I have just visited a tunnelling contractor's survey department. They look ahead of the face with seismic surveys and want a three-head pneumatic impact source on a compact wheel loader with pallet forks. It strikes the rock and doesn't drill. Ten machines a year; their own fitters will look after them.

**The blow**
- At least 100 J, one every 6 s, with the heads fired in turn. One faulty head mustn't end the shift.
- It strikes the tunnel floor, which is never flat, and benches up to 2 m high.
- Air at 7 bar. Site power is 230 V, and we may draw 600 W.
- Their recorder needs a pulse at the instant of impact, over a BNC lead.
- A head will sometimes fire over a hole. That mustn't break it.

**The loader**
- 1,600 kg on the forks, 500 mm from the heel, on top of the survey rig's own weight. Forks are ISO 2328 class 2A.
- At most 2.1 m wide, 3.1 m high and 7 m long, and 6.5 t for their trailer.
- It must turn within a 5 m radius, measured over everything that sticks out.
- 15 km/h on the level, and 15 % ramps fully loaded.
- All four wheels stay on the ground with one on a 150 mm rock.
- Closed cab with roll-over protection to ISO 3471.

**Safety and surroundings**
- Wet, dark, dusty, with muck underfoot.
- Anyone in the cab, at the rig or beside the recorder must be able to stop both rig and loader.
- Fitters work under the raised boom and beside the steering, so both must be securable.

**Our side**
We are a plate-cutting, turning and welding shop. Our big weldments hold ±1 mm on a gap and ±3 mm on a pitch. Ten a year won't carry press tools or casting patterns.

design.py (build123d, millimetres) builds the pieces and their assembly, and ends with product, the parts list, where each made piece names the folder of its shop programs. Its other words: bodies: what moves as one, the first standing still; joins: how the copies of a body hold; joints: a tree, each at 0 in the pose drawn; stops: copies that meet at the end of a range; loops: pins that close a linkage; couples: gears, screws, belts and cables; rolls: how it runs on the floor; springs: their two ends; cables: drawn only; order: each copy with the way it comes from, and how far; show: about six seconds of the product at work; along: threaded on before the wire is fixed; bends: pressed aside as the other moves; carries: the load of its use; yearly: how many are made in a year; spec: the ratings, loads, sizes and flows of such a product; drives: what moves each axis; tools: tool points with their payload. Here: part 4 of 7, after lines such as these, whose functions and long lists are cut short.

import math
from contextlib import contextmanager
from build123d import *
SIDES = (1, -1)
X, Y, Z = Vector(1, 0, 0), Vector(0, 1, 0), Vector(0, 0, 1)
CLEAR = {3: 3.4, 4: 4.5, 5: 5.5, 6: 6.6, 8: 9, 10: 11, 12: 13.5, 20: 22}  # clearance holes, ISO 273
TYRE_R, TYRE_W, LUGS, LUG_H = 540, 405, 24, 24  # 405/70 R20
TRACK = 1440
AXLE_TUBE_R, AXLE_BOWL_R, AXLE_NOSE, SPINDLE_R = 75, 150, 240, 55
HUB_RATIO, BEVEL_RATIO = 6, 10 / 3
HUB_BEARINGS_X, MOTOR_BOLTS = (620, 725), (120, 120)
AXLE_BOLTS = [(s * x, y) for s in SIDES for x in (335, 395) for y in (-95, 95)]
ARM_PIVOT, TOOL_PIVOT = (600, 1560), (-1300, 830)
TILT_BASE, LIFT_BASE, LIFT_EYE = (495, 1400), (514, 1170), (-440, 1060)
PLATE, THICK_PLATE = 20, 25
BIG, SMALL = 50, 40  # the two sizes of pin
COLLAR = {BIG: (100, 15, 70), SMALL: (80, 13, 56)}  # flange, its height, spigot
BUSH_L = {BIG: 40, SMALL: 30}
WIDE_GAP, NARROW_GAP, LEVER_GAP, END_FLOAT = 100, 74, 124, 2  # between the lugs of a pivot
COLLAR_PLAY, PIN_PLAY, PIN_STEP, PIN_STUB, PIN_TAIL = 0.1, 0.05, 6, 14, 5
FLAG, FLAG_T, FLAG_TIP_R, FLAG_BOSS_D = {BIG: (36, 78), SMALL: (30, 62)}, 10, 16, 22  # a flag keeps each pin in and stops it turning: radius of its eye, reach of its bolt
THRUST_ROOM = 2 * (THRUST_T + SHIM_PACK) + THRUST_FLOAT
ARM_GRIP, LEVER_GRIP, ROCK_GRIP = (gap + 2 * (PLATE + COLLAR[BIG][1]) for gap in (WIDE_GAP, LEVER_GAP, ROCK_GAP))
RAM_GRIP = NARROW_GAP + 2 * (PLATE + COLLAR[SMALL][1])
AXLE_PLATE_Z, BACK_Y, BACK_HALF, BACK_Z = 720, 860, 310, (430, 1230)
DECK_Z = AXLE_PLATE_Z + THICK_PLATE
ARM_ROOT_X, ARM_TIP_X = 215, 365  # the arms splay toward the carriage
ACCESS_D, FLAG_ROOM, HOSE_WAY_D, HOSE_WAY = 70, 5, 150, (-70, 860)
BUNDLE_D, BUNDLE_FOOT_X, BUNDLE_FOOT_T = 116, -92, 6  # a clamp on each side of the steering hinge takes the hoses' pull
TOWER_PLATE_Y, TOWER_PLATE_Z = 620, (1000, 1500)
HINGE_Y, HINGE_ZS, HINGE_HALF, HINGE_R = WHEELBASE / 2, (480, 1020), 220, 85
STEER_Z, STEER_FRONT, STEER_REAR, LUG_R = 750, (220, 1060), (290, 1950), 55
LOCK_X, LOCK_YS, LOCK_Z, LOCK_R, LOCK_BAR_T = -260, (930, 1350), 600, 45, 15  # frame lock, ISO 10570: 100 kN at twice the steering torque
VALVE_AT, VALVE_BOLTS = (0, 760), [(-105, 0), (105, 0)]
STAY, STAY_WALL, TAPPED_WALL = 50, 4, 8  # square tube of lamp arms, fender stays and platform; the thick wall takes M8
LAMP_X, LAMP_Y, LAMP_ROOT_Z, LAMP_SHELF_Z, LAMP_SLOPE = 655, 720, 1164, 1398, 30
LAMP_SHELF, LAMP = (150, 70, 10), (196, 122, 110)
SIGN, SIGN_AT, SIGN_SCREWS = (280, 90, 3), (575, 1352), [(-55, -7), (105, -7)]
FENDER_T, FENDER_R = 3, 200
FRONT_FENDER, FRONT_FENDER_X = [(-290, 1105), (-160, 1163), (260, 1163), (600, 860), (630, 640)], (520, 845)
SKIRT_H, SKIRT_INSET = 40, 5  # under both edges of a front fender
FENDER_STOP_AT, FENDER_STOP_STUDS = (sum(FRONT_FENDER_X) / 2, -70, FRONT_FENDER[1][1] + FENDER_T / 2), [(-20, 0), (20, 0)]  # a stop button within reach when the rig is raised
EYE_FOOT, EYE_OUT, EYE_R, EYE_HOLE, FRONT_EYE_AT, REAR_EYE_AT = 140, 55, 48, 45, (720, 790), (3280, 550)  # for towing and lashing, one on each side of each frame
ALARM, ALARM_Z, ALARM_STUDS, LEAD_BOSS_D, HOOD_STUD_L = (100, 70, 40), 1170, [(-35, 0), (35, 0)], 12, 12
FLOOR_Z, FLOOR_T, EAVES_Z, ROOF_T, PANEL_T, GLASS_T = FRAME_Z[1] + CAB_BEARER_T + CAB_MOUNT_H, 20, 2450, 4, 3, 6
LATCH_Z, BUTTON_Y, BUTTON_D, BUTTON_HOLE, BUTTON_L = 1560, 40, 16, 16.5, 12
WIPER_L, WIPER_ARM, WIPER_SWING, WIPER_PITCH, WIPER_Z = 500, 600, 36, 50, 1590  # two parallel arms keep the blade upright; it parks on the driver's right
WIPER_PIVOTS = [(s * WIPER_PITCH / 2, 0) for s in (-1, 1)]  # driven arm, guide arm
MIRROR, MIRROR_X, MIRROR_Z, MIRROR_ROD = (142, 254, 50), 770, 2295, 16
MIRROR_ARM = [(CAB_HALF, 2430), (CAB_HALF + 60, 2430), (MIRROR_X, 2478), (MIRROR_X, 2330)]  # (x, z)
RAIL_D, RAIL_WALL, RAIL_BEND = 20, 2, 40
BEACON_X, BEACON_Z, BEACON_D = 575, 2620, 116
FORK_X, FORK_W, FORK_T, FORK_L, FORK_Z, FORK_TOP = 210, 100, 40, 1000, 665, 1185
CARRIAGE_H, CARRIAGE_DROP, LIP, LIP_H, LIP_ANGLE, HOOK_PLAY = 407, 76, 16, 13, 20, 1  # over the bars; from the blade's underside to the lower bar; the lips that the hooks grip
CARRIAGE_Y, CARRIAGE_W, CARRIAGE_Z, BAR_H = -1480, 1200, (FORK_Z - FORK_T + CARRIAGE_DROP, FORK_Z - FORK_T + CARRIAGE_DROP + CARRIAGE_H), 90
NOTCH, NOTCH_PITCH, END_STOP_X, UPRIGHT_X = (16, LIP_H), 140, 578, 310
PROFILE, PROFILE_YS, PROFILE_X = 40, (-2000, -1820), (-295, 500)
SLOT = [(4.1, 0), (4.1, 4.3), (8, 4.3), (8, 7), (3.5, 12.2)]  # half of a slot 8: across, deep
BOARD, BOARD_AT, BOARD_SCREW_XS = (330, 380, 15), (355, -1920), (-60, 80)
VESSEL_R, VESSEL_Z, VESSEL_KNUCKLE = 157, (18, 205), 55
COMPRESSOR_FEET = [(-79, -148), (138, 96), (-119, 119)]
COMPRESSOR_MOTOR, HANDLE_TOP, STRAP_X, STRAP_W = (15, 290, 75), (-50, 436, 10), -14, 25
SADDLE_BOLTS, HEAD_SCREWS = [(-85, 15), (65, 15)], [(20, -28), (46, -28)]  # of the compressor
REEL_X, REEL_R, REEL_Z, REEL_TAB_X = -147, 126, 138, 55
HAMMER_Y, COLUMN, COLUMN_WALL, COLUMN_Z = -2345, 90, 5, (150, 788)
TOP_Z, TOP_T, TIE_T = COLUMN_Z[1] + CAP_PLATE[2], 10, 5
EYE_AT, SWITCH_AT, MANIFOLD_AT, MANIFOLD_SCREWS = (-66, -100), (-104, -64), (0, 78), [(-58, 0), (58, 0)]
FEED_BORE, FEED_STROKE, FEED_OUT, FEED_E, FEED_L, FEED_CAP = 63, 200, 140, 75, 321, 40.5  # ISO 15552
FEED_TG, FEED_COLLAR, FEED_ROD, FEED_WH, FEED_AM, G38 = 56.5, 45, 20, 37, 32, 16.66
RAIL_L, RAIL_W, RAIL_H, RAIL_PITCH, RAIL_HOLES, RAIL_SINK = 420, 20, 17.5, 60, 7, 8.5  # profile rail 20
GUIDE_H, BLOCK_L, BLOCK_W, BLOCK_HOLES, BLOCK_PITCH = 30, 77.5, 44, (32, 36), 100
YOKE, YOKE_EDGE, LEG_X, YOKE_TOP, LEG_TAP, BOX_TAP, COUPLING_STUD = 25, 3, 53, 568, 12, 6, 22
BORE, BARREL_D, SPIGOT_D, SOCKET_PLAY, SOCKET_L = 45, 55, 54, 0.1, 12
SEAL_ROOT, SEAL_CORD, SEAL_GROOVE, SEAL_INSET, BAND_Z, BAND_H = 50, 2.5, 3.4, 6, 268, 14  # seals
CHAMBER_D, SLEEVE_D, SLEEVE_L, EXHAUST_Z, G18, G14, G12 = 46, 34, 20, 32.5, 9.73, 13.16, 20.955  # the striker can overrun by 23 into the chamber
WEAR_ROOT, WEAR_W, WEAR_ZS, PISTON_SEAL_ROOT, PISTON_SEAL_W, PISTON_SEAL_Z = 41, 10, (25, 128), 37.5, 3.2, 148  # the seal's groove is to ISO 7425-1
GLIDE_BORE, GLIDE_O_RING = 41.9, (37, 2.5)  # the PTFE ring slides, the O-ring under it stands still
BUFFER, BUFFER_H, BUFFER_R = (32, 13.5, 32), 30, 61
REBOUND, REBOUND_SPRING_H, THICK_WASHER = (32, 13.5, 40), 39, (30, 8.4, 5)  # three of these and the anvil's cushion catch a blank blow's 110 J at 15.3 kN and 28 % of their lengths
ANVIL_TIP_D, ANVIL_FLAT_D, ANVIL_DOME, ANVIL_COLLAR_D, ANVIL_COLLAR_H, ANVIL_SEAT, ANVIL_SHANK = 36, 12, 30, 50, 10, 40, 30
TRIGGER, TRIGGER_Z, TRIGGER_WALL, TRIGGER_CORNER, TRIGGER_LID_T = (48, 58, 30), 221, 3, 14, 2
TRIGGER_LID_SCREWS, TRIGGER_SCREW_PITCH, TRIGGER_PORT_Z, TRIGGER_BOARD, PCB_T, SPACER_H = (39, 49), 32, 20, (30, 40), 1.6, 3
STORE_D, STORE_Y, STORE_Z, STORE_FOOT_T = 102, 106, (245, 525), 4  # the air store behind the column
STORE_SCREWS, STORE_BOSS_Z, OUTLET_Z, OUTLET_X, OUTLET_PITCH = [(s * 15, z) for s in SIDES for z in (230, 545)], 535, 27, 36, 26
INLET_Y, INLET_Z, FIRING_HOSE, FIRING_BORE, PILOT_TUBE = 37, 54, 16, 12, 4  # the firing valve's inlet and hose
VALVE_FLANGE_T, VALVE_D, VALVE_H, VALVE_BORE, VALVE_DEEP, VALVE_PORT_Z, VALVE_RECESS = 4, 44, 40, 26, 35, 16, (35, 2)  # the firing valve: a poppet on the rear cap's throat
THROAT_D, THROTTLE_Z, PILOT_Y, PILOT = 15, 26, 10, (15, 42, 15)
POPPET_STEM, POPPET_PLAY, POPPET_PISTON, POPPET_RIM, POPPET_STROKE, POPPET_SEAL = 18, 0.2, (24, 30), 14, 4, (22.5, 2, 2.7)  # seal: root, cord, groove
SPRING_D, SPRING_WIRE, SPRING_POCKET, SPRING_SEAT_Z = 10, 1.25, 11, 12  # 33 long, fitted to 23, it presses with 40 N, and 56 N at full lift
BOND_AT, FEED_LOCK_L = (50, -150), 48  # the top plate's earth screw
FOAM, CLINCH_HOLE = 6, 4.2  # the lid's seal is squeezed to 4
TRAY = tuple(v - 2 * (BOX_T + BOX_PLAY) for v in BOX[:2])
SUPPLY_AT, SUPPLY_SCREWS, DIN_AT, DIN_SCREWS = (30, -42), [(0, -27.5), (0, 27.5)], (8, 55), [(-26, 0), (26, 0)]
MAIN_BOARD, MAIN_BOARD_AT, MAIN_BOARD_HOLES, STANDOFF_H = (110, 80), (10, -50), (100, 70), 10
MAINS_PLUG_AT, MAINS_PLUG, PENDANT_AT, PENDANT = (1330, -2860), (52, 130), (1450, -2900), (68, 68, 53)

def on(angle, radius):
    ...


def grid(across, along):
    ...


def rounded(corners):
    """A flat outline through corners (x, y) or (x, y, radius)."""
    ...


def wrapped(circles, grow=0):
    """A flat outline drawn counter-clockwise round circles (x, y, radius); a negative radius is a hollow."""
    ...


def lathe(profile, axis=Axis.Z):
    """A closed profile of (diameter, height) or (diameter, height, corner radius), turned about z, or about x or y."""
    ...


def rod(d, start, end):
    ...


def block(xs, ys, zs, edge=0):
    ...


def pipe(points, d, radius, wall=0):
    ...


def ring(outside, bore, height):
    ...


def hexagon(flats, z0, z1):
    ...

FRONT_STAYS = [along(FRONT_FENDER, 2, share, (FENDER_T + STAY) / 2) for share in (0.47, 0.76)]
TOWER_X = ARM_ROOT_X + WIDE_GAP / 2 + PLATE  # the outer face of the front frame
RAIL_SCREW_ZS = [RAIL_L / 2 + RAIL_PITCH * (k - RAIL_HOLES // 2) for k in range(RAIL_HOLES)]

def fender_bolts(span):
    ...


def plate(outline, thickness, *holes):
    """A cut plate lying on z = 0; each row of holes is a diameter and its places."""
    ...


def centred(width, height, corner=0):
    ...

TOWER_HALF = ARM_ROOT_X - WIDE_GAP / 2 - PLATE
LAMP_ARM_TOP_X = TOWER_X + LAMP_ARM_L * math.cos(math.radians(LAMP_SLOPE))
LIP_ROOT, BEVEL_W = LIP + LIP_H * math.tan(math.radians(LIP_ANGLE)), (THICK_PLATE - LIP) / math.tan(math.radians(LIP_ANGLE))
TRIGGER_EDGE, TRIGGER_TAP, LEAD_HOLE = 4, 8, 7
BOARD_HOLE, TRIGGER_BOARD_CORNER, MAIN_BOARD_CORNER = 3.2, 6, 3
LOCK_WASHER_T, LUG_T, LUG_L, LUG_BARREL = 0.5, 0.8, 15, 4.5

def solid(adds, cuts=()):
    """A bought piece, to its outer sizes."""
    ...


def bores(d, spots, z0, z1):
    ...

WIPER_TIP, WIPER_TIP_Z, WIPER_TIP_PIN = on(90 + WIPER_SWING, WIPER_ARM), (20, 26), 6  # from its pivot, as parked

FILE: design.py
def make_wiper_blade():
    low, high = WIPER_TIP_Z
    blade = [block((-1.5, 1.5), (-WIPER_L / 2, WIPER_L / 2), (GLASS_T, 11)), block((-5, 5), (-WIPER_L / 2, WIPER_L / 2), (10, 15)), block((-WIPER_PITCH / 2 - 7, WIPER_PITCH / 2 + 7), (-7, 7), (14, low - 0.2))]
    return solid([*blade, *bores(WIPER_TIP_PIN, WIPER_PIVOTS, 15, high + 1), *bores(10, WIPER_PIVOTS, high + 0.2, high + 2)])


def make_mirror():
    w, h, deep = MIRROR
    with BuildPart() as part:
        with BuildSketch():
            RectangleRounded(w, h, 30)
        extrude(amount=deep)
        fillet(part.edges().group_by(Axis.Z)[-1], 20)
        add(rod(MIRROR_ROD, (0, MIRROR_ARM[-1][1] - MIRROR_Z, deep / 2), (0, h, deep / 2)), mode=Mode.SUBTRACT)
    return part.part


def make_mirror_glass():
    return plate(centred(MIRROR[0] - 12, MIRROR[1] - 12, 24), 2)


def make_beacon_base():
    return solid([lathe([(RAIL_D, 0), (44, 0), (50, 35), (BEACON_D + 14, 55), (BEACON_D + 14, 75), (0, 75), (0, 30), (RAIL_D, 30)])])


def make_beacon_dome():
    return solid([lathe([(0, 0), (BEACON_D, 0), (BEACON_D - 8, 58, 16), (0, 58)])])


# ================================================================ bought: forks and deck
def make_fork():
    """The origin is the inner corner of the heel; the blade points to -y."""
    top, bottom, back = CARRIAGE_Z[1] - FORK_Z, CARRIAGE_Z[0] - FORK_Z - HOOK_PLAY, FORK_T + THICK_PLATE + 22
    tip, throat, mouth = FORK_T - FORK_L, FORK_T + LIP + HOOK_PLAY / 2, FORK_T + LIP_ROOT + HOOK_PLAY / 2
    side = [(0, 0, 15), (0, FORK_TOP - FORK_Z), (back, FORK_TOP - FORK_Z, 8), (back, top - LIP_H + HOOK_PLAY), (mouth, top - LIP_H + HOOK_PLAY), (throat, top), (FORK_T, top),
            (FORK_T, bottom), (throat, bottom), (mouth, bottom + LIP_H), (back, bottom + LIP_H), (back, bottom - 30, 8), (FORK_T, bottom - 30), (FORK_T, -FORK_T, 30), (tip + 260, -FORK_T), (tip, -12), (tip, 0)]
    with BuildPart() as part:
        with BuildSketch(Plane.YZ):
            add(rounded(side))
        extrude(amount=FORK_W / 2, both=True)
        fillet(part.edges().filter_by(Axis.Z).group_by(Axis.Y)[0], 25)
        add(rod(12, (0, FORK_T + LIP / 2, top), (0, FORK_T + LIP / 2, FORK_TOP)), mode=Mode.SUBTRACT)
    return part.part


FORK_LOCK_L = FORK_TOP - CARRIAGE_Z[1] + NOTCH[1]


def make_fork_lock():
    return solid([rod(12, -Z * FORK_LOCK_L, Z * 10), Solid.make_torus(27, 2.5, Plane((0, 0, 33), z_dir=Y))])


def make_slot_nut():
    return solid([block((-10, 10), (-3.9, 3.9), (-5, -1)), block((-10, 10), (-6.5, 6.5), (-8.3, -SLOT[1][1]))], [rod(6, -Z * 9, Z)])

def make_vessel():
    (low, high), d = VESSEL_Z, 2 * VESSEL_R
    shell = lathe([(0, low), (d, low + 8, VESSEL_KNUCKLE), (d, high, VESSEL_KNUCKLE), (0, high)])
    seams = [Pos(0, 0, z) * ring(d + 6, d - 4, 6) for z in (low + 60, high - 65)]
    legs = [rod(20, (x, y, 25), (x, y, 190 if y < 0 else 120)) for x, y in COMPRESSOR_FEET] + [rod(12, (x, y, 100), (0.8 * x, 0.8 * y, 100)) for x, y in COMPRESSOR_FEET]
    saddle = block((-97, 77), (COMPRESSOR_MOTOR[0] - 20, COMPRESSOR_MOTOR[0] + 20), (high - 2, high + 10))
    return solid([shell, *seams, *legs, saddle], [*bores(6, SADDLE_BOLTS, high + 1, high + 10), lathe([(0, low + 3), (d - 6, low + 11, VESSEL_KNUCKLE - 3), (d - 6, high - 3, VESSEL_KNUCKLE - 3), (0, high - 3)])])


def make_compressor_foot():
    return solid([lathe([(0, 0), (40, 0), (40, 34, 4), (20, 34), (20, 25), (0, 25)])])


REGULATOR_AT = Vector(-140, -30, 320)


def make_compressor_motor():
    y, z, r = COMPRESSOR_MOTOR
    top = VESSEL_Z[1]
    return solid([lathe([(0, -70), (2 * r, -70, 25), (2 * r, 40, 10), (0, 40)], Axis.X).moved(Pos(0, y, z)), block((-55, 35), (y - 40, y + 40), (top + 10, z - 40)), block((-97, 77), (y - 20, y + 20), (top + 10, top + 14)), block((10, 58), (-62, -10), (top + 16, 350), 6),
                  block((72, 116), (-95, -45), (272, 328), 5), block((83, 105), (-98, -90), (296, 320), 2), rod(16, (94, -62, top), (94, -62, 280)), rod(10, (50, -50, 250), (94, -62, 250)), rod(22, REGULATOR_AT + X * 30, REGULATOR_AT + X * 110)],
                 [rod(G14, REGULATOR_AT + X * 30, REGULATOR_AT + X * 42), *bores(CLEAR[6], SADDLE_BOLTS, top, top + 14), *bores(6, HEAD_SCREWS, 332, 360)])


def make_compressor_head():
    y, z, r = COMPRESSOR_MOTOR
    return solid([block((-72, 64), (-62, -18), (350, 398), 8)], [block((x, x + 5), (-70, 0), (372, 400)) for x in range(-58, 56, 13)] + [rod(2 * r + 1, (-80, y, z), (40, y, z)), *bores(CLEAR[6], HEAD_SCREWS, 350, 400), *bores(11, HEAD_SCREWS, 368, 400)])


def make_compressor_handle():
    (x, y), (top_y, top_z, r) = COMPRESSOR_FEET[0], HANDLE_TOP
    return solid([pipe([(x, y, 190), (x, y, 300), (x - 18, top_y - 25, top_z - 70), (x - 10, top_y, top_z), (70, top_y, top_z)], 2 * r, 25)])


def make_filter_regulator():
    body = lathe([(0, -85), (8, -85), (8, -72), (22, -60), (22, -14), (28, -14), (28, 12), (20, 12), (20, 40), (0, 40)])
    return solid([body, rod(18, -X * 30, X * 30), rod(G14, X * 0, X * 39)])


def make_ratchet_strap():
    """Round the deck, the vessel and the handle; its spare length is coiled at the ratchet."""
    half, shoulder = BOARD[1] / 2, (VESSEL_R - VESSEL_KNUCKLE + 2, VESSEL_Z[1] - VESSEL_KNUCKLE, VESSEL_KNUCKLE)
    under = [(y - BOARD_AT[1] + s * PROFILE / 2, -BOARD[2] - PROFILE, 0) for y, s in zip(PROFILE_YS, (-1, 1))]
    way = [(-half, -BOARD[2], 0), *under, (half, -BOARD[2], 0), (half, 0, 0), shoulder, COMPRESSOR_MOTOR, HANDLE_TOP, (-shoulder[0], *shoulder[1:]), (-half, 0, 0)]
    with BuildPart() as part:
        with BuildSketch(Plane.YZ.offset(STRAP_X)):
            add(wrapped(way, 1.6))
            add(wrapped(way, 0.1), mode=Mode.SUBTRACT)
        extrude(amount=STRAP_W / 2, both=True)
        add(block((STRAP_X - 15, STRAP_X + 15), (-176, -159.6), (160, 215)))
        with BuildSketch(Plane.XZ.offset(166)):
            for x, z, wide, high, lean in ((-42, 292, 44, 96, -8), (-22, 300, 24, 62, 22)):
                with Locations((x, z)):
                    add(Rot(0, 0, lean) * Face(Wire([Edge.make_ellipse(wide, high)]), [Wire([Edge.make_ellipse(wide - 14, high - 20)])]))
        extrude(amount=3)
    return part.part


REEL_Y = (PROFILE_YS[0] + 30, PROFILE_YS[1] - 30)


def make_reel_drum():
    """Its axis is z, pointing forward; three sockets with lids are on its face."""
    deep, d = REEL_Y[1] - REEL_Y[0], 2 * REEL_R
    drum = lathe([(20, 0), (d, 0), (d, 8), (d - 50, 8), (d - 50, deep - 8), (d, deep - 8), (d, deep), (d - 40, deep), (d - 50, deep - 4), (20, deep - 4)])
    return solid([drum, *bores(48, [on(100 + 120 * k, 42) for k in range(3)], deep - 5, deep + 12)])


def make_reel_stand():
    """The origin is under the drum's axis, on the deck."""
    front, back, r = PROFILE_YS[0] - sum(REEL_Y) / 2, PROFILE_YS[1] - sum(REEL_Y) / 2, 8
    hoop = pipe([(REEL_TAB_X - 14, front, r), (-112, front, r), (-112, front, 2 * REEL_Z - 35), (25, front, 2 * REEL_Z - 35)], 2 * r, 105)
    frame = [hoop, rod(2 * r - 1, (15, front, 2 * REEL_Z - 35), (0, front, REEL_Z)), rod(20, (0, front - r, REEL_Z), (0, back + r, REEL_Z)), rod(2 * r - 1, (0, back, REEL_Z), (0, back, 2))]
    tabs = [block((-12, REEL_TAB_X + 14), (y - 14, y + 14), (0, 3)) for y in (front, back)]
    return solid(frame + tabs, bores(CLEAR[6], [(REEL_TAB_X, front), (REEL_TAB_X, back)], 0, 3))


# ================================================================ bought: pneumatics and guides
FEED_SLOT_X, FEED_PORT_ZS = 21, (-FEED_CAP / 2, FEED_CAP / 2 - FEED_L)


def make_feed_cylinder():
    """ISO 15552: the front face is z = 0, the rod points to +z, the ports face +y."""
    with BuildPart() as body:
        with Locations((0, 0, -FEED_CAP / 2), (0, 0, FEED_CAP / 2 - FEED_L)):
            Box(FEED_E, FEED_E, FEED_CAP)
        fillet(body.edges().filter_by(Axis.Z), 7.5)
        with BuildSketch(Plane.XY.offset(-FEED_CAP)):
            RectangleRounded(FEED_E - 3, FEED_E - 3, 9)
            with PolarLocations(FEED_E / 2 - 1.5, 4):
                with GridLocations(1, 2 * FEED_SLOT_X, 1, 2):
                    Rectangle(8, 5, mode=Mode.SUBTRACT)  # sensor slots
        extrude(amount=2 * FEED_CAP - FEED_L)
        add([rod(FEED_COLLAR, Z * 0, Z * 27), rod(FEED_COLLAR, -Z * FEED_L, -Z * (FEED_L + 4))])
        add([rod(FEED_BORE, -Z * FEED_CAP, Z * (FEED_CAP - FEED_L)), rod(FEED_ROD + 0.2, -Z * FEED_CAP, Z * 27)], mode=Mode.SUBTRACT)
        add(bores(8, grid(FEED_TG, FEED_TG), -16, 0) + bores(8, grid(FEED_TG, FEED_TG), -FEED_L, 16 - FEED_L), mode=Mode.SUBTRACT)
        add([rod(G38, (0, FEED_E / 2 - 10, z), (0, FEED_E, z)) for z in FEED_PORT_ZS], mode=Mode.SUBTRACT)
    return body.part


def make_feed_rod():
    tail = FEED_CAP - FEED_L
    return solid([rod(FEED_BORE - 0.2, Z * tail, -Z * (FEED_CAP + FEED_STROKE)), rod(FEED_ROD, Z * tail, Z * FEED_WH), rod(16, Z * FEED_WH, Z * (FEED_WH + FEED_AM))])


def make_reed_switch():
    return solid([block((-2.5, 2.5), (0, 4.5), (-14, 14))])


COUPLING_H = TOP_Z + TOP_T - FEED_WH - FEED_OUT - 8 - YOKE_TOP


def make_coupling():
    return solid([hexagon(30, 0, COUPLING_H), rod(12, -Z * COUPLING_STUD, Z)], [rod(16, Z * (COUPLING_H - 27), Z * COUPLING_H)])


def make_air_elbow():
    return solid([rod(G38, -Z * 8, Z), hexagon(19, 0, 6), rod(14, Z * 5, Z * 24), rod(14.4, (0, 0, 16), (0, 24, 16))], [rod(8, (0, 12, 16), (0, 24, 16))])


def make_feed_lock():
    """An elbow like the other, with a check valve that the pilot port beyond it opens."""
    pilot = FEED_LOCK_L - 8
    return solid([rod(G38, -Z * 8, Z), hexagon(22, 0, 6), rod(20, Z * 5, Z * FEED_LOCK_L), rod(14.4, (0, 0, 16), (0, 24, 16)), rod(9, (0, 0, pilot), (0, 18, pilot))], [rod(8, (0, 12, 16), (0, 24, 16)), rod(PILOT_TUBE, (0, 11, pilot), (0, 18, pilot))])


INLET_MOUTH = Vector(0, INLET_Z - VALVE_PORT_Z, INLET_Y - VALVE_D / 2)
INLET_BRANCH, PILOT_PORT = INLET_MOUTH + (16, -14, 0), Vector(PILOT[0] / 2, -2, PILOT[2] / 2)


def make_inlet_elbow():
    """Its branch feeds the pilot valve."""
    knee, fork = Z * INLET_MOUTH.Z, INLET_BRANCH - X * INLET_BRANCH.X
    body = [rod(G38, -Z * 8, Z), hexagon(19, 0, 3.5), rod(18, Z * 3, knee), rod(22, knee - Y * 10, INLET_MOUTH), rod(9, fork, INLET_BRANCH)]
    return solid(body, [rod(13, -Z * 8, knee), rod(FIRING_HOSE, knee - Y * 7.5, INLET_MOUTH), rod(PILOT_TUBE, fork + X * 10, INLET_BRANCH)])


def make_pilot_valve():
    """The coil points to -y. The supply comes in from -x; toward +x the pilot air goes on to the return regulator."""
    width, length, height = PILOT
    return solid([rod(5, -Z * 4, Z), block((-width / 2, width / 2), (7 - length, 7), (0, height), 1)], [rod(PILOT_TUBE, (s * 2, *tuple(PILOT_PORT)[1:]), (s * width, *tuple(PILOT_PORT)[1:])) for s in SIDES])


def make_throttle():
    return solid([rod(5, -Z * 5, Z), hexagon(8, 0, 5), rod(7, Z * 4, Z * 11), rod(3, Z * 10, Z * 15)])


def make_valve_spring():
    return solid([ring(SPRING_D, SPRING_D - 2 * SPRING_WIRE, VALVE_DEEP - SPRING_SEAT_Z)])


def make_poppet_seal():
    return solid([Solid.make_torus((VALVE_BORE - POPPET_SEAL[1]) / 2, POPPET_SEAL[1] / 2)])


def make_valve_seal():
    return make_anvil_seal()


EXHAUST_INLET, RETURN_PORT, STORE_INLET = Vector(0, -20, 14), Vector(18, 0, 34), Vector(0, OUTLET_PITCH + 28, OUTLET_Z)
OUTLETS = [(OUTLET_X, OUTLET_PITCH), (-OUTLET_X, 0), (OUTLET_X, 0)]


def make_quick_exhaust():
    return solid([rod(G38, -Z * 9, Z), hexagon(24, 0, 26), rod(14, EXHAUST_INLET + Y * 20, EXHAUST_INLET), rod(20, Z * 24, Z * 36)], [rod(12, -Z * 9, Z * 22), rod(G18, EXHAUST_INLET + Y * 20, EXHAUST_INLET)])


def make_return_regulator():
    body = [rod(G18, -Z * 7, Z), hexagon(14, 0, 5), rod(14, Z * 4, Z * (RETURN_PORT.Z + 7)), rod(10, Z * RETURN_PORT.Z, RETURN_PORT)]
    return solid(body, [rod(4, -Z * 7, Z * (RETURN_PORT.Z + 4)), rod(PILOT_TUBE, Z * RETURN_PORT.Z, RETURN_PORT)])


def make_air_store():
    """It stands in the hammer's coordinates; a drain cock is at its lowest point."""
    (low, high), back, d = STORE_Z, COLUMN / 2, STORE_D
    shell = [lathe([(0, low), (d, low, 25), (d, high, 25), (0, high)]), rod(30, Z * (high - 2), Z * STORE_BOSS_Z), rod(14, Z * (low - 30), Z * (low + 1)), block((-3, 3), (0, 26), (low - 22, low - 14))]
    room = [lathe([(0, low + 1.5), (d - 3, low + 1.5, 23.5), (d - 3, high - 1.5, 23.5), (0, high - 1.5)]), rod(G12, Z * (high - 3), Z * STORE_BOSS_Z)]
    feet = [s for zs, rib in (((low - 25, low + 50), (low + 28, low + 50)), ((high - 50, high + 30), (high - 50, high - 28)))
            for s in (block((-25, 25), (back, back + STORE_FOOT_T), zs), block((-15, 15), (back + 1, STORE_Y - d / 2 + 6), rib))]
    return solid([*[Pos(0, STORE_Y) * s for s in shell], *feet], [*[Pos(0, STORE_Y) * s for s in room], *[rod(CLEAR[5], (x, back, z), (x, back + STORE_FOOT_T, z)) for x, z in STORE_SCREWS]])


def make_distributor():
    """The outlets lead to the front, right and left unit; the supply comes from behind."""
    ends = [(Vector(0, y, OUTLET_Z), Vector(x, y, OUTLET_Z)) for x, y in OUTLETS]
    body = [rod(G12, -Z * 10, Z), hexagon(27, 0, 10), block((-22, 22), (-16, OUTLET_PITCH + 16), (9, OUTLET_Z + 16), 3), rod(16, Z * OUTLET_Z, STORE_INLET), *[rod(24, *end) for end in ends]]
    return solid(body, [rod(15, -Z * 10, Z * (OUTLET_Z + 10)), rod(18, (0, -10, OUTLET_Z), (0, OUTLET_PITCH + 10, OUTLET_Z)), rod(10, Z * OUTLET_Z, STORE_INLET), *[rod(FIRING_HOSE, *end) for end in ends]])


def make_manifold():
    valves = [block((x - 9, x + 9), (-14, 14), (14, 186), 2) for x in (-38, -19, 0, 19, 38)]
    return solid([block((-68, 68), (-16, 16), (0, 14)), block((-48, 48), (8, 22), (10, 150)), *valves], bores(CLEAR[6], MANIFOLD_SCREWS, 0, 14))


def make_pressure_switch():
    return solid([rod(8, -Z * 9, Z), hexagon(22, 0, 10), rod(26, Z * 9, Z * 70), rod(15, Z * 69, Z * 100), rod(9, Z * 20, (22, 0, 20))], [rod(4, (8, 0, 20), (22, 0, 20))])


def make_eye_bolt():
    return solid([rod(8, -Z * 13, Z), rod(20, Z * 0, Z * 6), Solid.make_torus(14, 4, Plane((0, 0, 19), z_dir=Y))])


def rail_section(play):
    w, waist, h = RAIL_W / 2 + play, 7.3 + play, RAIL_H
    half = [(w, -play), (w, 0.45 * h), (waist, 0.58 * h), (waist, 0.68 * h), (w, 0.8 * h), (w, h + play)]
    return Plane.XZ * rounded(half + [(-x, z) for x, z in half[::-1]])


def make_rail():
    """It runs along +y from the origin."""
    with BuildPart() as part:
        extrude(rail_section(0), amount=RAIL_L, dir=Y)
        with Locations(*[(0, y, RAIL_H) for y in RAIL_SCREW_ZS]):
            CounterBoreHole(3, 4.75, RAIL_SINK)
    return part.part


def make_guide_block():
    body = [block((-BLOCK_W / 2, BLOCK_W / 2), (-25, 25), (4.6, GUIDE_H)), block((0.7 - BLOCK_W / 2, BLOCK_W / 2 - 0.7), (-BLOCK_L / 2, BLOCK_L / 2), (4.6, GUIDE_H - 1.3))]
    return solid(body, [Solid.extrude(Pos(0, -BLOCK_L, 0) * rail_section(0.05), Y * 2 * BLOCK_L), *bores(5, grid(*BLOCK_HOLES), GUIDE_H - 6, GUIDE_H)])


def make_anvil_bush():
    return solid([ring(SLEEVE_D, ANVIL_SHANK, SLEEVE_L)])


def make_wear_band():
    return solid([ring(BORE - 0.1, WEAR_ROOT, WEAR_W - 0.2)], [block((0, BORE), (-1, 1), (0, WEAR_W))])


def make_barrel_seal():
    return solid([Solid.make_torus((SEAL_ROOT + SEAL_CORD) / 2, SEAL_CORD / 2)])


def make_anvil_seal():
    return solid([Solid.make_torus((ANVIL_SHANK + SEAL_CORD) / 2, SEAL_CORD / 2)])


def make_piston_seal():
    return solid([ring(BORE, GLIDE_BORE, PISTON_SEAL_W - 0.2)])


def make_seal_energiser():
    return solid([Solid.make_torus(sum(GLIDE_O_RING) / 2, GLIDE_O_RING[1] / 2)])


def make_barrel_band():
    return solid([ring(BARREL_D + 2, BARREL_D, BAND_H)])


def make_buffer():
    return solid([ring(*BUFFER)])


def make_rebound_spring():
    return solid([ring(*REBOUND)])


def make_thick_washer():
    return solid([ring(*THICK_WASHER)])


# ================================================================ bought: electrics
def make_shock_sensor():
    return solid([rod(6, -Z * 7, Z), hexagon(13, 0, 5), rod(12, Z * 4, Z * 18)])


def make_socket():
    """M12 A, front mount; the plug's thread goes into its mouth."""
    return solid([rod(12, -Z * 9, Z), hexagon(15, 0, 3), rod(14, Z * 2, Z * 12)], [rod(12, Z * 4, Z * 12)])


def plug():
    return solid([rod(12, -Z * 7, Z), lathe([(0, 0), (15, 0), (15, 10), (13, 11), (13, 28), (8, 40), (0, 40)])])


def make_red_plug():
    return plug()


def make_grey_plug():
    return plug()


def make_aerial():
    return solid([rod(12, -Z * 9, Z), lathe([(0, 0), (24, 0), (24, 22), (16, 45), (11, 90), (9, 160), (0, 160)])])


def make_stop_button():
    return solid([rod(22, -Z * 47, Z), lathe([(0, 0), (29.5, 0), (29.5, 11), (20, 11), (20, 20), (30, 20), (30, 39, 6), (0, 39)])])


def make_stop_button_nut():
    return solid([ring(29, 22, 6)])


def make_reset_button():
    return solid([rod(12, -Z * 20, Z), lathe([(0, 0), (14.5, 0), (13.5, 1.5), (9, 1.5), (9, 2.5), (0, 2.5)])])


def make_gland():
    return solid([rod(16, -Z * 12, Z), hexagon(19, 0, 3.5), lathe([(0, 3), (15.2, 3), (15.2, 5.5), (21.2, 5.5), (21.2, 20), (15.2, 25), (0, 25)])], [rod(9, -Z * 12, Z * 25)])


def make_mains_plug():
    """CEE 7/4: two pins of 4.8, 19 apart; the lead enters at z = 0, and the breaker lies between."""
    d, length = MAINS_PLUG
    body = [lathe([(0, 0), (16, 0), (20, 26), (0, 26)]), block((-d / 2, d / 2), (-d / 2, d / 2), (24, length - 17.5), 8), rod(36.8, Z * (length - 20), Z * length)]
    return solid([*body, *bores(4.8, [(s * 9.5, 0) for s in SIDES], length - 1, length + 19)])


def stop_case():
    """The lead enters from +y."""
    width, length, height = PENDANT
    body = [block((-width / 2, width / 2), (-length / 2, length / 2), (0, height), 5), rod(22, Z * (height - 1), Z * (height + 20)), lathe([(0, height + 19), (40, height + 19), (40, height + 32, 6), (0, height + 32)])]
    return [*body, rod(19, Z * (height / 2), (0, length / 2 + 22, height / 2))]


def make_stop_pendant():
    """The recorder takes the time break from the socket opposite the lead."""
    _, length, height = PENDANT
    return solid([*stop_case(), rod(10, Z * (height / 2), (0, -length / 2 - 12, height / 2))])


def make_fender_stop():
    return solid([*stop_case(), *bores(6, FENDER_STOP_STUDS, -HOOD_STUD_L, 1)])


def make_lead_grommet():
    lip = LEAD_HOLE + 2
    return solid([lathe([(4, 2), (lip, 2, 0.8), (lip, 0), (LEAD_HOLE, 0), (LEAD_HOLE, -TRIGGER_WALL), (lip, -TRIGGER_WALL), (lip, -TRIGGER_WALL - 2, 0.8), (4, -TRIGGER_WALL - 2)])])


def make_power_supply():
    vents = bores(5, [(x, y) for x in range(-30, 31, 12) for y in range(-38, 20, 14)], 28, 30)
    return solid([block((-41, 41), (-49.5, 35), (0, 30)), block((-41, 41), (34, 49.5), (0, 16))], vents + bores(3, SUPPLY_SCREWS, 0, 5))


def make_safety_unit():
    """Circuit breaker and two-channel safety relay, on a length of 35 mm rail."""
    devices = [block((-20, -2), (-40, 40), (5, 50), 1), block((-20, -2), (-22, 22), (45, 68), 1), block((-2.5, 20), (-40, 40), (5, 66), 1)]
    return solid([block((-32, 32), (-17.5, 17.5), (0, 7.5)), *devices], bores(3, DIN_SCREWS, 0, 7.5))


def make_lid_seal():
    with BuildPart() as part:
        with BuildSketch():
            Rectangle(*TRAY)
            Rectangle(*[v - 2 * FOAM for v in TRAY], mode=Mode.SUBTRACT)
        extrude(amount=FOAM)
    return part.part


def make_clinch_nut_m3():
    return solid([lathe([(3, -0.9), (CLINCH_HOLE, -0.9), (CLINCH_HOLE, 0), (6.3, 0), (6.3, 1.5), (3, 1.5)])])


def make_washer_m6():
    return solid([ring(12, 6.4, WASHER_T)])


def make_earth_lock_washer():
    return solid([ring(8, 4.3, LOCK_WASHER_T)])


def make_earth_lug():
    middle = LUG_BARREL / 2
    return solid([ring(8, 4.3, LUG_T), block((3, 9), (-2, 2), (0, LUG_T)), rod(LUG_BARREL, (7, 0, middle), (LUG_L, 0, middle))], [rod(3, (10, 0, middle), (LUG_L, 0, middle))])


def make_short_spacer():
    return solid([ring(6, BOARD_HOLE, SPACER_H)])


def make_standoff():
    return solid([hexagon(5.5, 0, STANDOFF_H)], [rod(3, Z * 0, Z * 20)])


# ================================================================ bought: screws and nuts
HEX = {4: (7, 2.8, 3.2), 6: (10, 4, 5.2), 8: (13, 5.3, 6.8), 10: (16, 6.4, 8.4), 12: (18, 7.5, 10.8), 16: (24, 10, 14.8), 20: (30, 12.5, 18)}  # flats, head, nut
LOCK_NUT, WASHER_T = {6: 7, 8: 9.2, 10: 11.4, 12: 14.4, 20: 24}, 1.6  # whole height with the nylon ring; ISO 7089 M6
SOCKET_HEAD = {3: (5.5, 2.5), 4: (7, 3), 5: (8.5, 4), 6: (10, 5), 8: (13, 6), 10: (16, 8)}  # head, key


def shank(d, length):
    return lathe([(0, -length), (0.85 * d, -length), (d, 0.075 * d - length), (d, 1), (0, 1)])


def hex_bolt(d, length):
    return solid([shank(d, length), hexagon(HEX[d][0], 0, HEX[d][1])])


def cap_screw(d, length):
    head, key = SOCKET_HEAD[d]
    return solid([shank(d, length), rod(head, Z * 0, Z * d)], [Solid.extrude(Pos(0, 0, 0.45 * d) * rounded([on(60 * k, key / math.sqrt(3)) for k in range(6)]), Z * d)])


def lock_nut(d):
    flats, _, height = HEX[d]
    return solid([hexagon(flats, 0, height), lathe([(0, height), (0.94 * flats, height), (0.8 * flats, LOCK_NUT[d]), (0, LOCK_NUT[d])])], [rod(d, -Z, Z * 2 * d)])


def nut(d, height=None):
    return solid([hexagon(HEX[d][0], 0, height or HEX[d][2])], [rod(d, -Z, Z * 2 * d)])


def make_bolt_m8x16():
    return hex_bolt(8, 16)


def make_bolt_m8x20():
    return hex_bolt(8, 20)


def make_bolt_m8x110():
    return hex_bolt(8, 110)


def make_bolt_m6x90():
    return hex_bolt(6, 90)


def make_bolt_m10x20():
    return hex_bolt(10, 20)


def make_bolt_m10x35():
    return hex_bolt(10, 35)


def make_bolt_m10x120():
    return hex_bolt(10, 120)


def make_bolt_m12x30():
    return hex_bolt(12, 30)


def make_bolt_m12x40():
    return hex_bolt(12, 40)


def make_bolt_m20x35():
    return hex_bolt(20, 35)


def make_bolt_m20x60():
    return hex_bolt(20, 60)


def make_bolt_m20x130():
    return hex_bolt(20, 130)


def make_lock_nut_m6():
    return lock_nut(6)


def make_lock_nut_m8():
    return lock_nut(8)


def make_lock_nut_m10():
    return lock_nut(10)


def make_lock_nut_m12():
    return lock_nut(12)


def make_lock_nut_m20():
    return lock_nut(20)


def make_nut_m4():
    return nut(4)


def make_screw_m3x6():
    return cap_screw(3, 6)


def make_screw_m3x8():
    return cap_screw(3, 8)


def make_screw_m3x12():
    return cap_screw(3, 12)


def make_screw_m4x8():
    return cap_screw(4, 8)


def make_screw_m4x12():
    return cap_screw(4, 12)


def make_screw_m4x16():
    return cap_screw(4, 16)


def make_screw_m5x10():
    return cap_screw(5, 10)


def make_screw_m5x16():
    return cap_screw(5, 16)


def make_screw_m6x12():
    return cap_screw(6, 12)


def make_screw_m6x16():
    return cap_screw(6, 16)


def make_screw_m6x25():
    return cap_screw(6, 25)


def make_screw_m6x30():
    return cap_screw(6, 30)


def make_screw_m6x35():
    return cap_screw(6, 35)


def make_screw_m6x50():
    return cap_screw(6, 50)


def make_screw_m8x20():
    return cap_screw(8, 20)


def make_screw_m8x25():
    return cap_screw(8, 25)


def make_screw_m8x50():
    return cap_screw(8, 50)


def make_screw_m10x20():
    return cap_screw(10, 20)


def make_thin_nut_m12():
    return nut(12, 6)


def make_thin_nut_m16():
    return nut(16, 8)


# ================================================================ where each copy sits, on which body, and how it goes in
# Every screw and stud that ends in a tapped hole goes in with medium thread glue, every pipe thread with sealant; neither is listed as a join
# Weldments are finished and painted before bushes, rubber and bought units go on; the order shows them in one run
places, bodies, joins, order, joints, loops, couples, drives, stops, springs = {}, {}, [], [], [], [], [], [], [], []
now, flags = {"steps": order, "body": "front frame"}, {}


def aim(at, way, x=None):
    return Location(Plane(at, x_dir=x, z_dir=way))


def side(x, at=(0, 0)):
    """For a plate that stands along the machine: its x is y, its y is z, and it is thick toward +x."""
    return aim((x, *at), X, Y)


def cross(y, at=(0, 0)):
    """For a plate that stands across the machine: its y is z, and it is thick toward -y."""
    return aim((at[0], y, at[1]), -Y, X)


def flank(s, x, thickness=PLATE, at=(0, 0)):
    """A plate on side s whose inner face is x from the middle."""
    return side(x if s > 0 else -x - thickness, at)


def yz(p, x=0):
    return Vector(x, *p)


def way_of(at):
    return Plane(at).z_dir


def place(piece, at, body=None):
    places.setdefault(piece, []).append(at)
    name = f"{piece}-{len(places[piece])}"
    bodies.setdefault(body or now["body"], []).append(name)
    return name


def step(names, way, travel=400, **words):
    """The way is a direction, or a list of moves from the piece's place outward."""
    moves = {"path": [list(v) for v in way]} if isinstance(way, list) else {"from": [round(v, 6) for v in way], "travel": travel}
    now["steps"].append({"put": names, **moves, **words})
    return names


def join(name, **kinds):
    joins.extend([name, other, kind] for kind, others in kinds.items() for other in ([others] if isinstance(others, str) else others))


def put(piece, at, way=None, travel=400, body=None, **kinds):
    """One copy; without a way it comes down its own z."""
    name = step([place(piece, at, body)], way_of(at) if way is None else way, travel)[0]
    join(name, **kinds)
    return name


def fasten(piece, frame, spots, z=0, way=1, travel=80, body=None, path=None, **words):
    """Screws or nuts at these spots of a frame, all from one side."""
    ats = [frame * aim((*p, z), Z * way, X) for p in spots]
    return step([place(piece, at, body) for at in ats], path or way_of(ats[0]), travel, **words)


@contextmanager
def aside(name, way, travel, body=None):
    """What is put within is built on the bench, and then goes in as one."""
    outer = dict(now)
    now.update(steps=[], body=body or now["body"])
    yield
    outer["steps"].append({"group": name, "steps": now["steps"]})
    now.update(outer)
    step(["@" + name], way, travel)


def joint(name, kind, parent, child, at, axis, span=None, **words):
    joints.append({"name": name, "type": kind, "on": parent, "moves": child, "at": list(at), "axis": list(axis), **({"range": span} if span else {}), **words})


def collars(size, at, axis, gap, lugs, toward):
    """A collar in each of two lugs. The first lug lies along +axis, and takes the boss for the pin's flag, which points that way."""
    for s, lug in zip(SIDES, lugs):
        put("Big collar" if size == BIG else "Small collar", aim(at + axis * (s * (gap / 2 + PLATE)), axis * s), travel=30, weld=lug)
    toward = toward.normalized()
    put("Tall boss" if size == BIG else "Short boss", aim(at + axis * (gap / 2 + PLATE) + toward * FLAG[size][1], axis), travel=25, weld=lugs[0])
    flags[tuple(at)] = axis, toward


def bushes(size, at, axis, gap, host, thrust=False):
    """A bush in each end of a boss, and where it bears endwise a thrust washer on it."""
    half = (gap - (THRUST_ROOM if thrust else END_FLOAT)) / 2
    for s in SIDES:
        put("Big bush" if size == BIG else "Small bush", aim(at + axis * (s * (half - 1 - BUSH_L[size])), axis * s), travel=60, press=host)
        if thrust:
            put("Thrust washer", aim(at + axis * (s * half), axis * s), travel=20)


def pinned(piece, at, shimmed=None):
    """Shims are slipped in from that side, down to the thrust washers' float. The pin goes in with its flag welded on; the flag's bolt and the grease nipple follow."""
    size, grip = {"Arm pin": (BIG, ARM_GRIP), "Lever pin": (BIG, LEVER_GRIP), "Rock pin": (BIG, ROCK_GRIP), "Ram pin": (SMALL, RAM_GRIP)}[piece]
    axis, toward = flags.pop(tuple(at))
    head, lug = aim(at + axis * (grip / 2), axis, toward), grip / 2 - PLATE - COLLAR[size][1]
    if shimmed is not None:
        step([place("Shim pack", aim(at + axis * (s * lug), axis * -s)) for s in SIDES], shimmed, 130)
    with aside(f"{piece.lower()} {len(places.get(piece, [])) + 1}", axis, grip + 30):
        put("Big flag" if size == BIG else "Small flag", head, travel=30, weld=put(piece, head))
    fasten("Bolt M10x20", head, [(FLAG[size][1], 0)], FLAG_T, travel=30)
    put("Grease nipple", head * Pos(0, 0, PIN_STUB), travel=20)


def ram(name, kind, sizes, base, eye, axis, ports, parent, pushes, way, travel):
    """A cylinder between two pins: it swings on the first, and closes a loop at the second."""
    run, out = (eye - base).normalized(), (eye - base).length - sizes[3]
    at = aim(base, ports - run * ports.dot(run), run)
    step([place(kind + " barrel", at, name + " barrel"), place(kind + " rod", at * Pos(out, 0, 0), name + " rod")], way, travel)
    joint(name + " barrel", "hinge", parent, name + " barrel", base, axis)
    joint(name + " rod", "slide", name + " barrel", name + " rod", eye, run, [-out, sizes[4] - out])
    loops.append({"between": [name + " rod", pushes], "at": list(eye), "axis": list(axis)})
    return at


def axle(name, y, turn, body, way, travel):
    """A bought planetary axle with its piston motor, and the gearing inside it."""
    at = Pos(0, y, TYRE_R) * Rot(0, 0, turn)
    nose = at * aim((0, 0, 0), Y)
    pinion = place("Pinion", nose, name + " pinion")
    housing, cage = place(name.capitalize() + " axle", at, body), place("Differential", at * aim((0, 0, 0), X), name + " differential")
    motor = place("Drive motor", nose * Pos(0, 0, AXLE_NOSE), body)
    parts = [housing, motor, pinion, cage]
    joint(name + " differential", "hinge", body, name + " differential", at.position, X)
    joint(name + " pinion", "hinge", body, name + " pinion", at.position, Y)
    for s, hand in zip(SIDES, ("left", "right")):
        wheel, shaft, out = f"{name} {hand} wheel", f"{name} {hand} half shaft", aim(at.position, X * s, Y)
        hub, half = place("Hub", out, wheel), place("Half shaft", out, shaft)
        parts += [hub, half, *[place("Hub bearing", out * Pos(0, 0, x), wheel) for x in HUB_BEARINGS_X]]
        joint(wheel, "hinge", body, wheel, (s * TRACK / 2, y, TYRE_R), X)
        joint(shaft, "hinge", body, shaft, at.position, X)
        if s > 0:
            couples.append({"follows": shaft, "drive": wheel, "ratio": HUB_RATIO, "between": [half, hub], "unit": True})
            couples.append({"follows": name + " differential", "drive": shaft, "ratio": 1, "between": [cage, half], "unit": True})
            drives.append({"joint": wheel, "by": [motor, pinion], "rated": 5000, "peak": 6000, "speed": 590, "brake": True})  # one motor for both wheels of the axle, listed on the left one
        else:  # the differential turns as one, as it does when running straight
            couples.append({"follows": shaft, "drive": name + " differential", "ratio": 1, "between": [half, cage], "unit": True})
            couples.append({"follows": wheel, "drive": shaft, "ratio": 1 / HUB_RATIO, "between": [hub, half], "unit": True})
    couples.append({"follows": name + " pinion", "drive": name + " differential", "ratio": BEVEL_RATIO, "between": [pinion, cage], "unit": True})
    step(parts, way, travel)
    fasten("Bolt M12x40", nose, grid(*MOTOR_BOLTS), AXLE_NOSE + 18, body=body, path=[way_of(nose) * 240, -Z * 400])
    return housing


def hose_way(y, way):
    """Grommet and clamp where the hoses leave a plate for the steering hinge."""
    put("Frame grommet", cross(y + PLATE * (way < 0), HOSE_WAY), Y, 60)
    at = aim((HOSE_WAY[0], y, HOSE_WAY[1]), Y * way, X)
    put("Hose clamp", at, travel=60)
    fasten("Bolt M8x20", at, [(BUNDLE_FOOT_X, 0)], BUNDLE_FOOT_T, travel=40)


def stay(piece, s, x, y, spot, toward, host):
    """A fender stay, its tapped wall toward the fender."""
    normal = yz(tuple(spot[1])[:2]) * toward
    put(piece, aim((s * x, y + spot[0].X, spot[0].Y), X * s, normal.cross(X * s)), weld=host)


def fender_on(piece, s, span, y, spots, toward, skirts=()):
    with aside(f"{piece.lower()} {s:+}", X * s, 500):
        sheet = put(piece, flank(s, span[0], span[1] - span[0], (y, 0)))
        for x in skirts:
            put("Fender skirt", flank(s, x, FENDER_T), -Y - Z * 2, 900, weld=sheet)
    for at, left in spots:
        head, normal = at + left * (toward * (STAY / 2 + FENDER_T)), yz(tuple(left)[:2]) * toward
        step([place("Bolt M8x16", aim((s * x, y + head.X, head.Y), normal)) for x in fender_bolts(span)], normal, 30)


def hinges(body, at, heights, host):
    """Weld-on hinges; gives the halves that the door is welded to."""
    heads = []
    for z in heights:
        foot, head = step([place("Hinge foot", Pos(*at, z)), place("Hinge head", Pos(*at, z), body)], X * math.copysign(1, at[0]), 200)
        join(foot, weld=host)
        heads.append(head)
    return heads


def latched(body, at, thickness, door, post, path):
    """Latch and striker go in together from inside; the push button screws into the latch from outside."""
    striker, latch = step([place("Door striker", at), place("Door latch", at, body)], path)
    join(striker, weld=post)
    join(latch, weld=door)
    put("Door button", at * aim((thickness, BUTTON_Y, 0), X), travel=40, body=body)
    return [latch, striker]


# ---------------------------------------------------------------- front frame
deck = put("Axle plate", Pos(0, 0, AXLE_PLATE_Z))
back = put("Back plate", cross(BACK_Y + PLATE), Y, weld=deck)
for s in SIDES:
    put("Hinge gusset", flank(s, TOWER_HALF), -Z, weld=[deck, back])
inner = [put("Inner plate", flank(s, TOWER_HALF), Z, 1000, weld=[deck, back]) for s in SIDES]
with aside("tilt tower", Z, 800):
    tower = put("Tower plate", cross(TOWER_PLATE_Y + THICK_PLATE))
    lugs = [put("Tilt lug", flank(s, NARROW_GAP / 2), -Y, weld=tower) for s in SIDES]
    collars(SMALL, yz(TILT_BASE), X, NARROW_GAP, lugs, Y)
join(tower, weld=inner)

for s, mate in zip(SIDES, inner):
    put("Small collar", aim(yz(LIFT_BASE, s * (TOWER_HALF + PLATE)), X * s), travel=60, weld=mate)
    with aside(f"outer plate {s:+}", X * s, 400):
        outer = put("Outer plate", flank(s, TOWER_X - PLATE))
        put("Small collar", aim(yz(LIFT_BASE, s * (TOWER_X - PLATE)), X * -s), travel=60, weld=outer)
    join(outer, weld=[deck, back])
    collars(BIG, yz(ARM_PIVOT, s * ARM_ROOT_X), X * s, WIDE_GAP, [outer, mate], -Z)
    flags[tuple(yz(LIFT_BASE, s * ARM_ROOT_X))] = X * s, Y  # this flag lies on the plate itself
    for spot in FRONT_STAYS:
        stay("Front stay", s, TOWER_X, 0, spot, -1, outer)
    cos, sin = on(LAMP_SLOPE, 1)
    arm = put("Lamp arm", aim((s * TOWER_X, LAMP_Y, LAMP_ROOT_Z), (s * cos, 0, sin), (-s * sin, 0, cos)), X * s, weld=outer)
    put("Lamp shelf", aim((s * LAMP_ARM_TOP_X, LAMP_Y, LAMP_SHELF_Z), Z, X * s), weld=arm)
    put("Tow eye", aim(yz(FRONT_EYE_AT, s * TOWER_X), Z, Y * -s), X * s, weld=outer)
SIGN_FRAME = cross(LAMP_Y - STAY / 2, SIGN_AT)
put("Sign plate", SIGN_FRAME, weld="Lamp arm-1")
fasten("Washer M6", SIGN_FRAME, SIGN_SCREWS, SIGN[2], travel=20)
fasten("Screw M6x16", SIGN_FRAME, SIGN_SCREWS, SIGN[2] + WASHER_T, travel=30)
fasten("Lock nut M6", SIGN_FRAME, SIGN_SCREWS, 0, -1, 80)
tongue_bosses = []
for z in HINGE_ZS:
    tongue = put("Hinge tongue", Pos(0, HINGE_Y, z - THICK_PLATE / 2), Y, weld=back)
    tongue_bosses.append(put("Arm boss", Pos(0, HINGE_Y, z), travel=120, weld=tongue))
LUG_ZS = (STEER_Z + NARROW_GAP / 2, STEER_Z - NARROW_GAP / 2 - PLATE)
STEER_EYE, STEER_BASE = Vector(*STEER_FRONT, STEER_Z), Vector(*STEER_REAR, STEER_Z)
collars(SMALL, STEER_EYE, Z, NARROW_GAP, [put("Front steering lug", Pos(0, 0, z), Y, weld=back) for z in LUG_ZS], -Y)
put("Lock lug", Pos(0, 0, LOCK_Z), Y, weld=back)
for z, host in zip(HINGE_ZS, tongue_bosses):
    bushes(BIG, Vector(0, HINGE_Y, z), Z, WIDE_GAP, host, thrust=True)
axle("front", 0, 0, "front frame", -Z, 300)
fasten("Bolt M20x60", Pos(), AXLE_BOLTS, DECK_Z)
hose_way(BACK_Y + PLATE, 1)
put("Valve block", Pos(*VALVE_AT, DECK_Z), travel=1000)
fasten("Bolt M10x35", Pos(*VALVE_AT), VALVE_BOLTS, DECK_Z + 14)
for s in SIDES:
    fender_on("Front fender", s, FRONT_FENDER_X, 0, FRONT_STAYS, -1, (FRONT_FENDER_X[0] + SKIRT_INSET, FRONT_FENDER_X[1] - SKIRT_INSET - FENDER_T))
    at = Pos(s * FENDER_STOP_AT[0], *FENDER_STOP_AT[1:])
    put("Fender stop", at, travel=100)
    fasten("Lock nut M6", at, FENDER_STOP_STUDS, -FENDER_T, -1, path=[-Z * 120, X * (400 * s)])  # under the outer skirt
    at = cross(LAMP_Y - LAMP[2] / 2, (s * LAMP_X, LAMP_SHELF_Z + LAMP_SHELF[2] + LAMP[1] / 2 + 30))
    step([place("Headlamp" if s > 0 else "Left headlamp", at), *[place(lens, at * Rot(0, 0, 90 - 90 * s)) for lens in ("Headlamp lens", "Indicator lens")]], Z, 200)
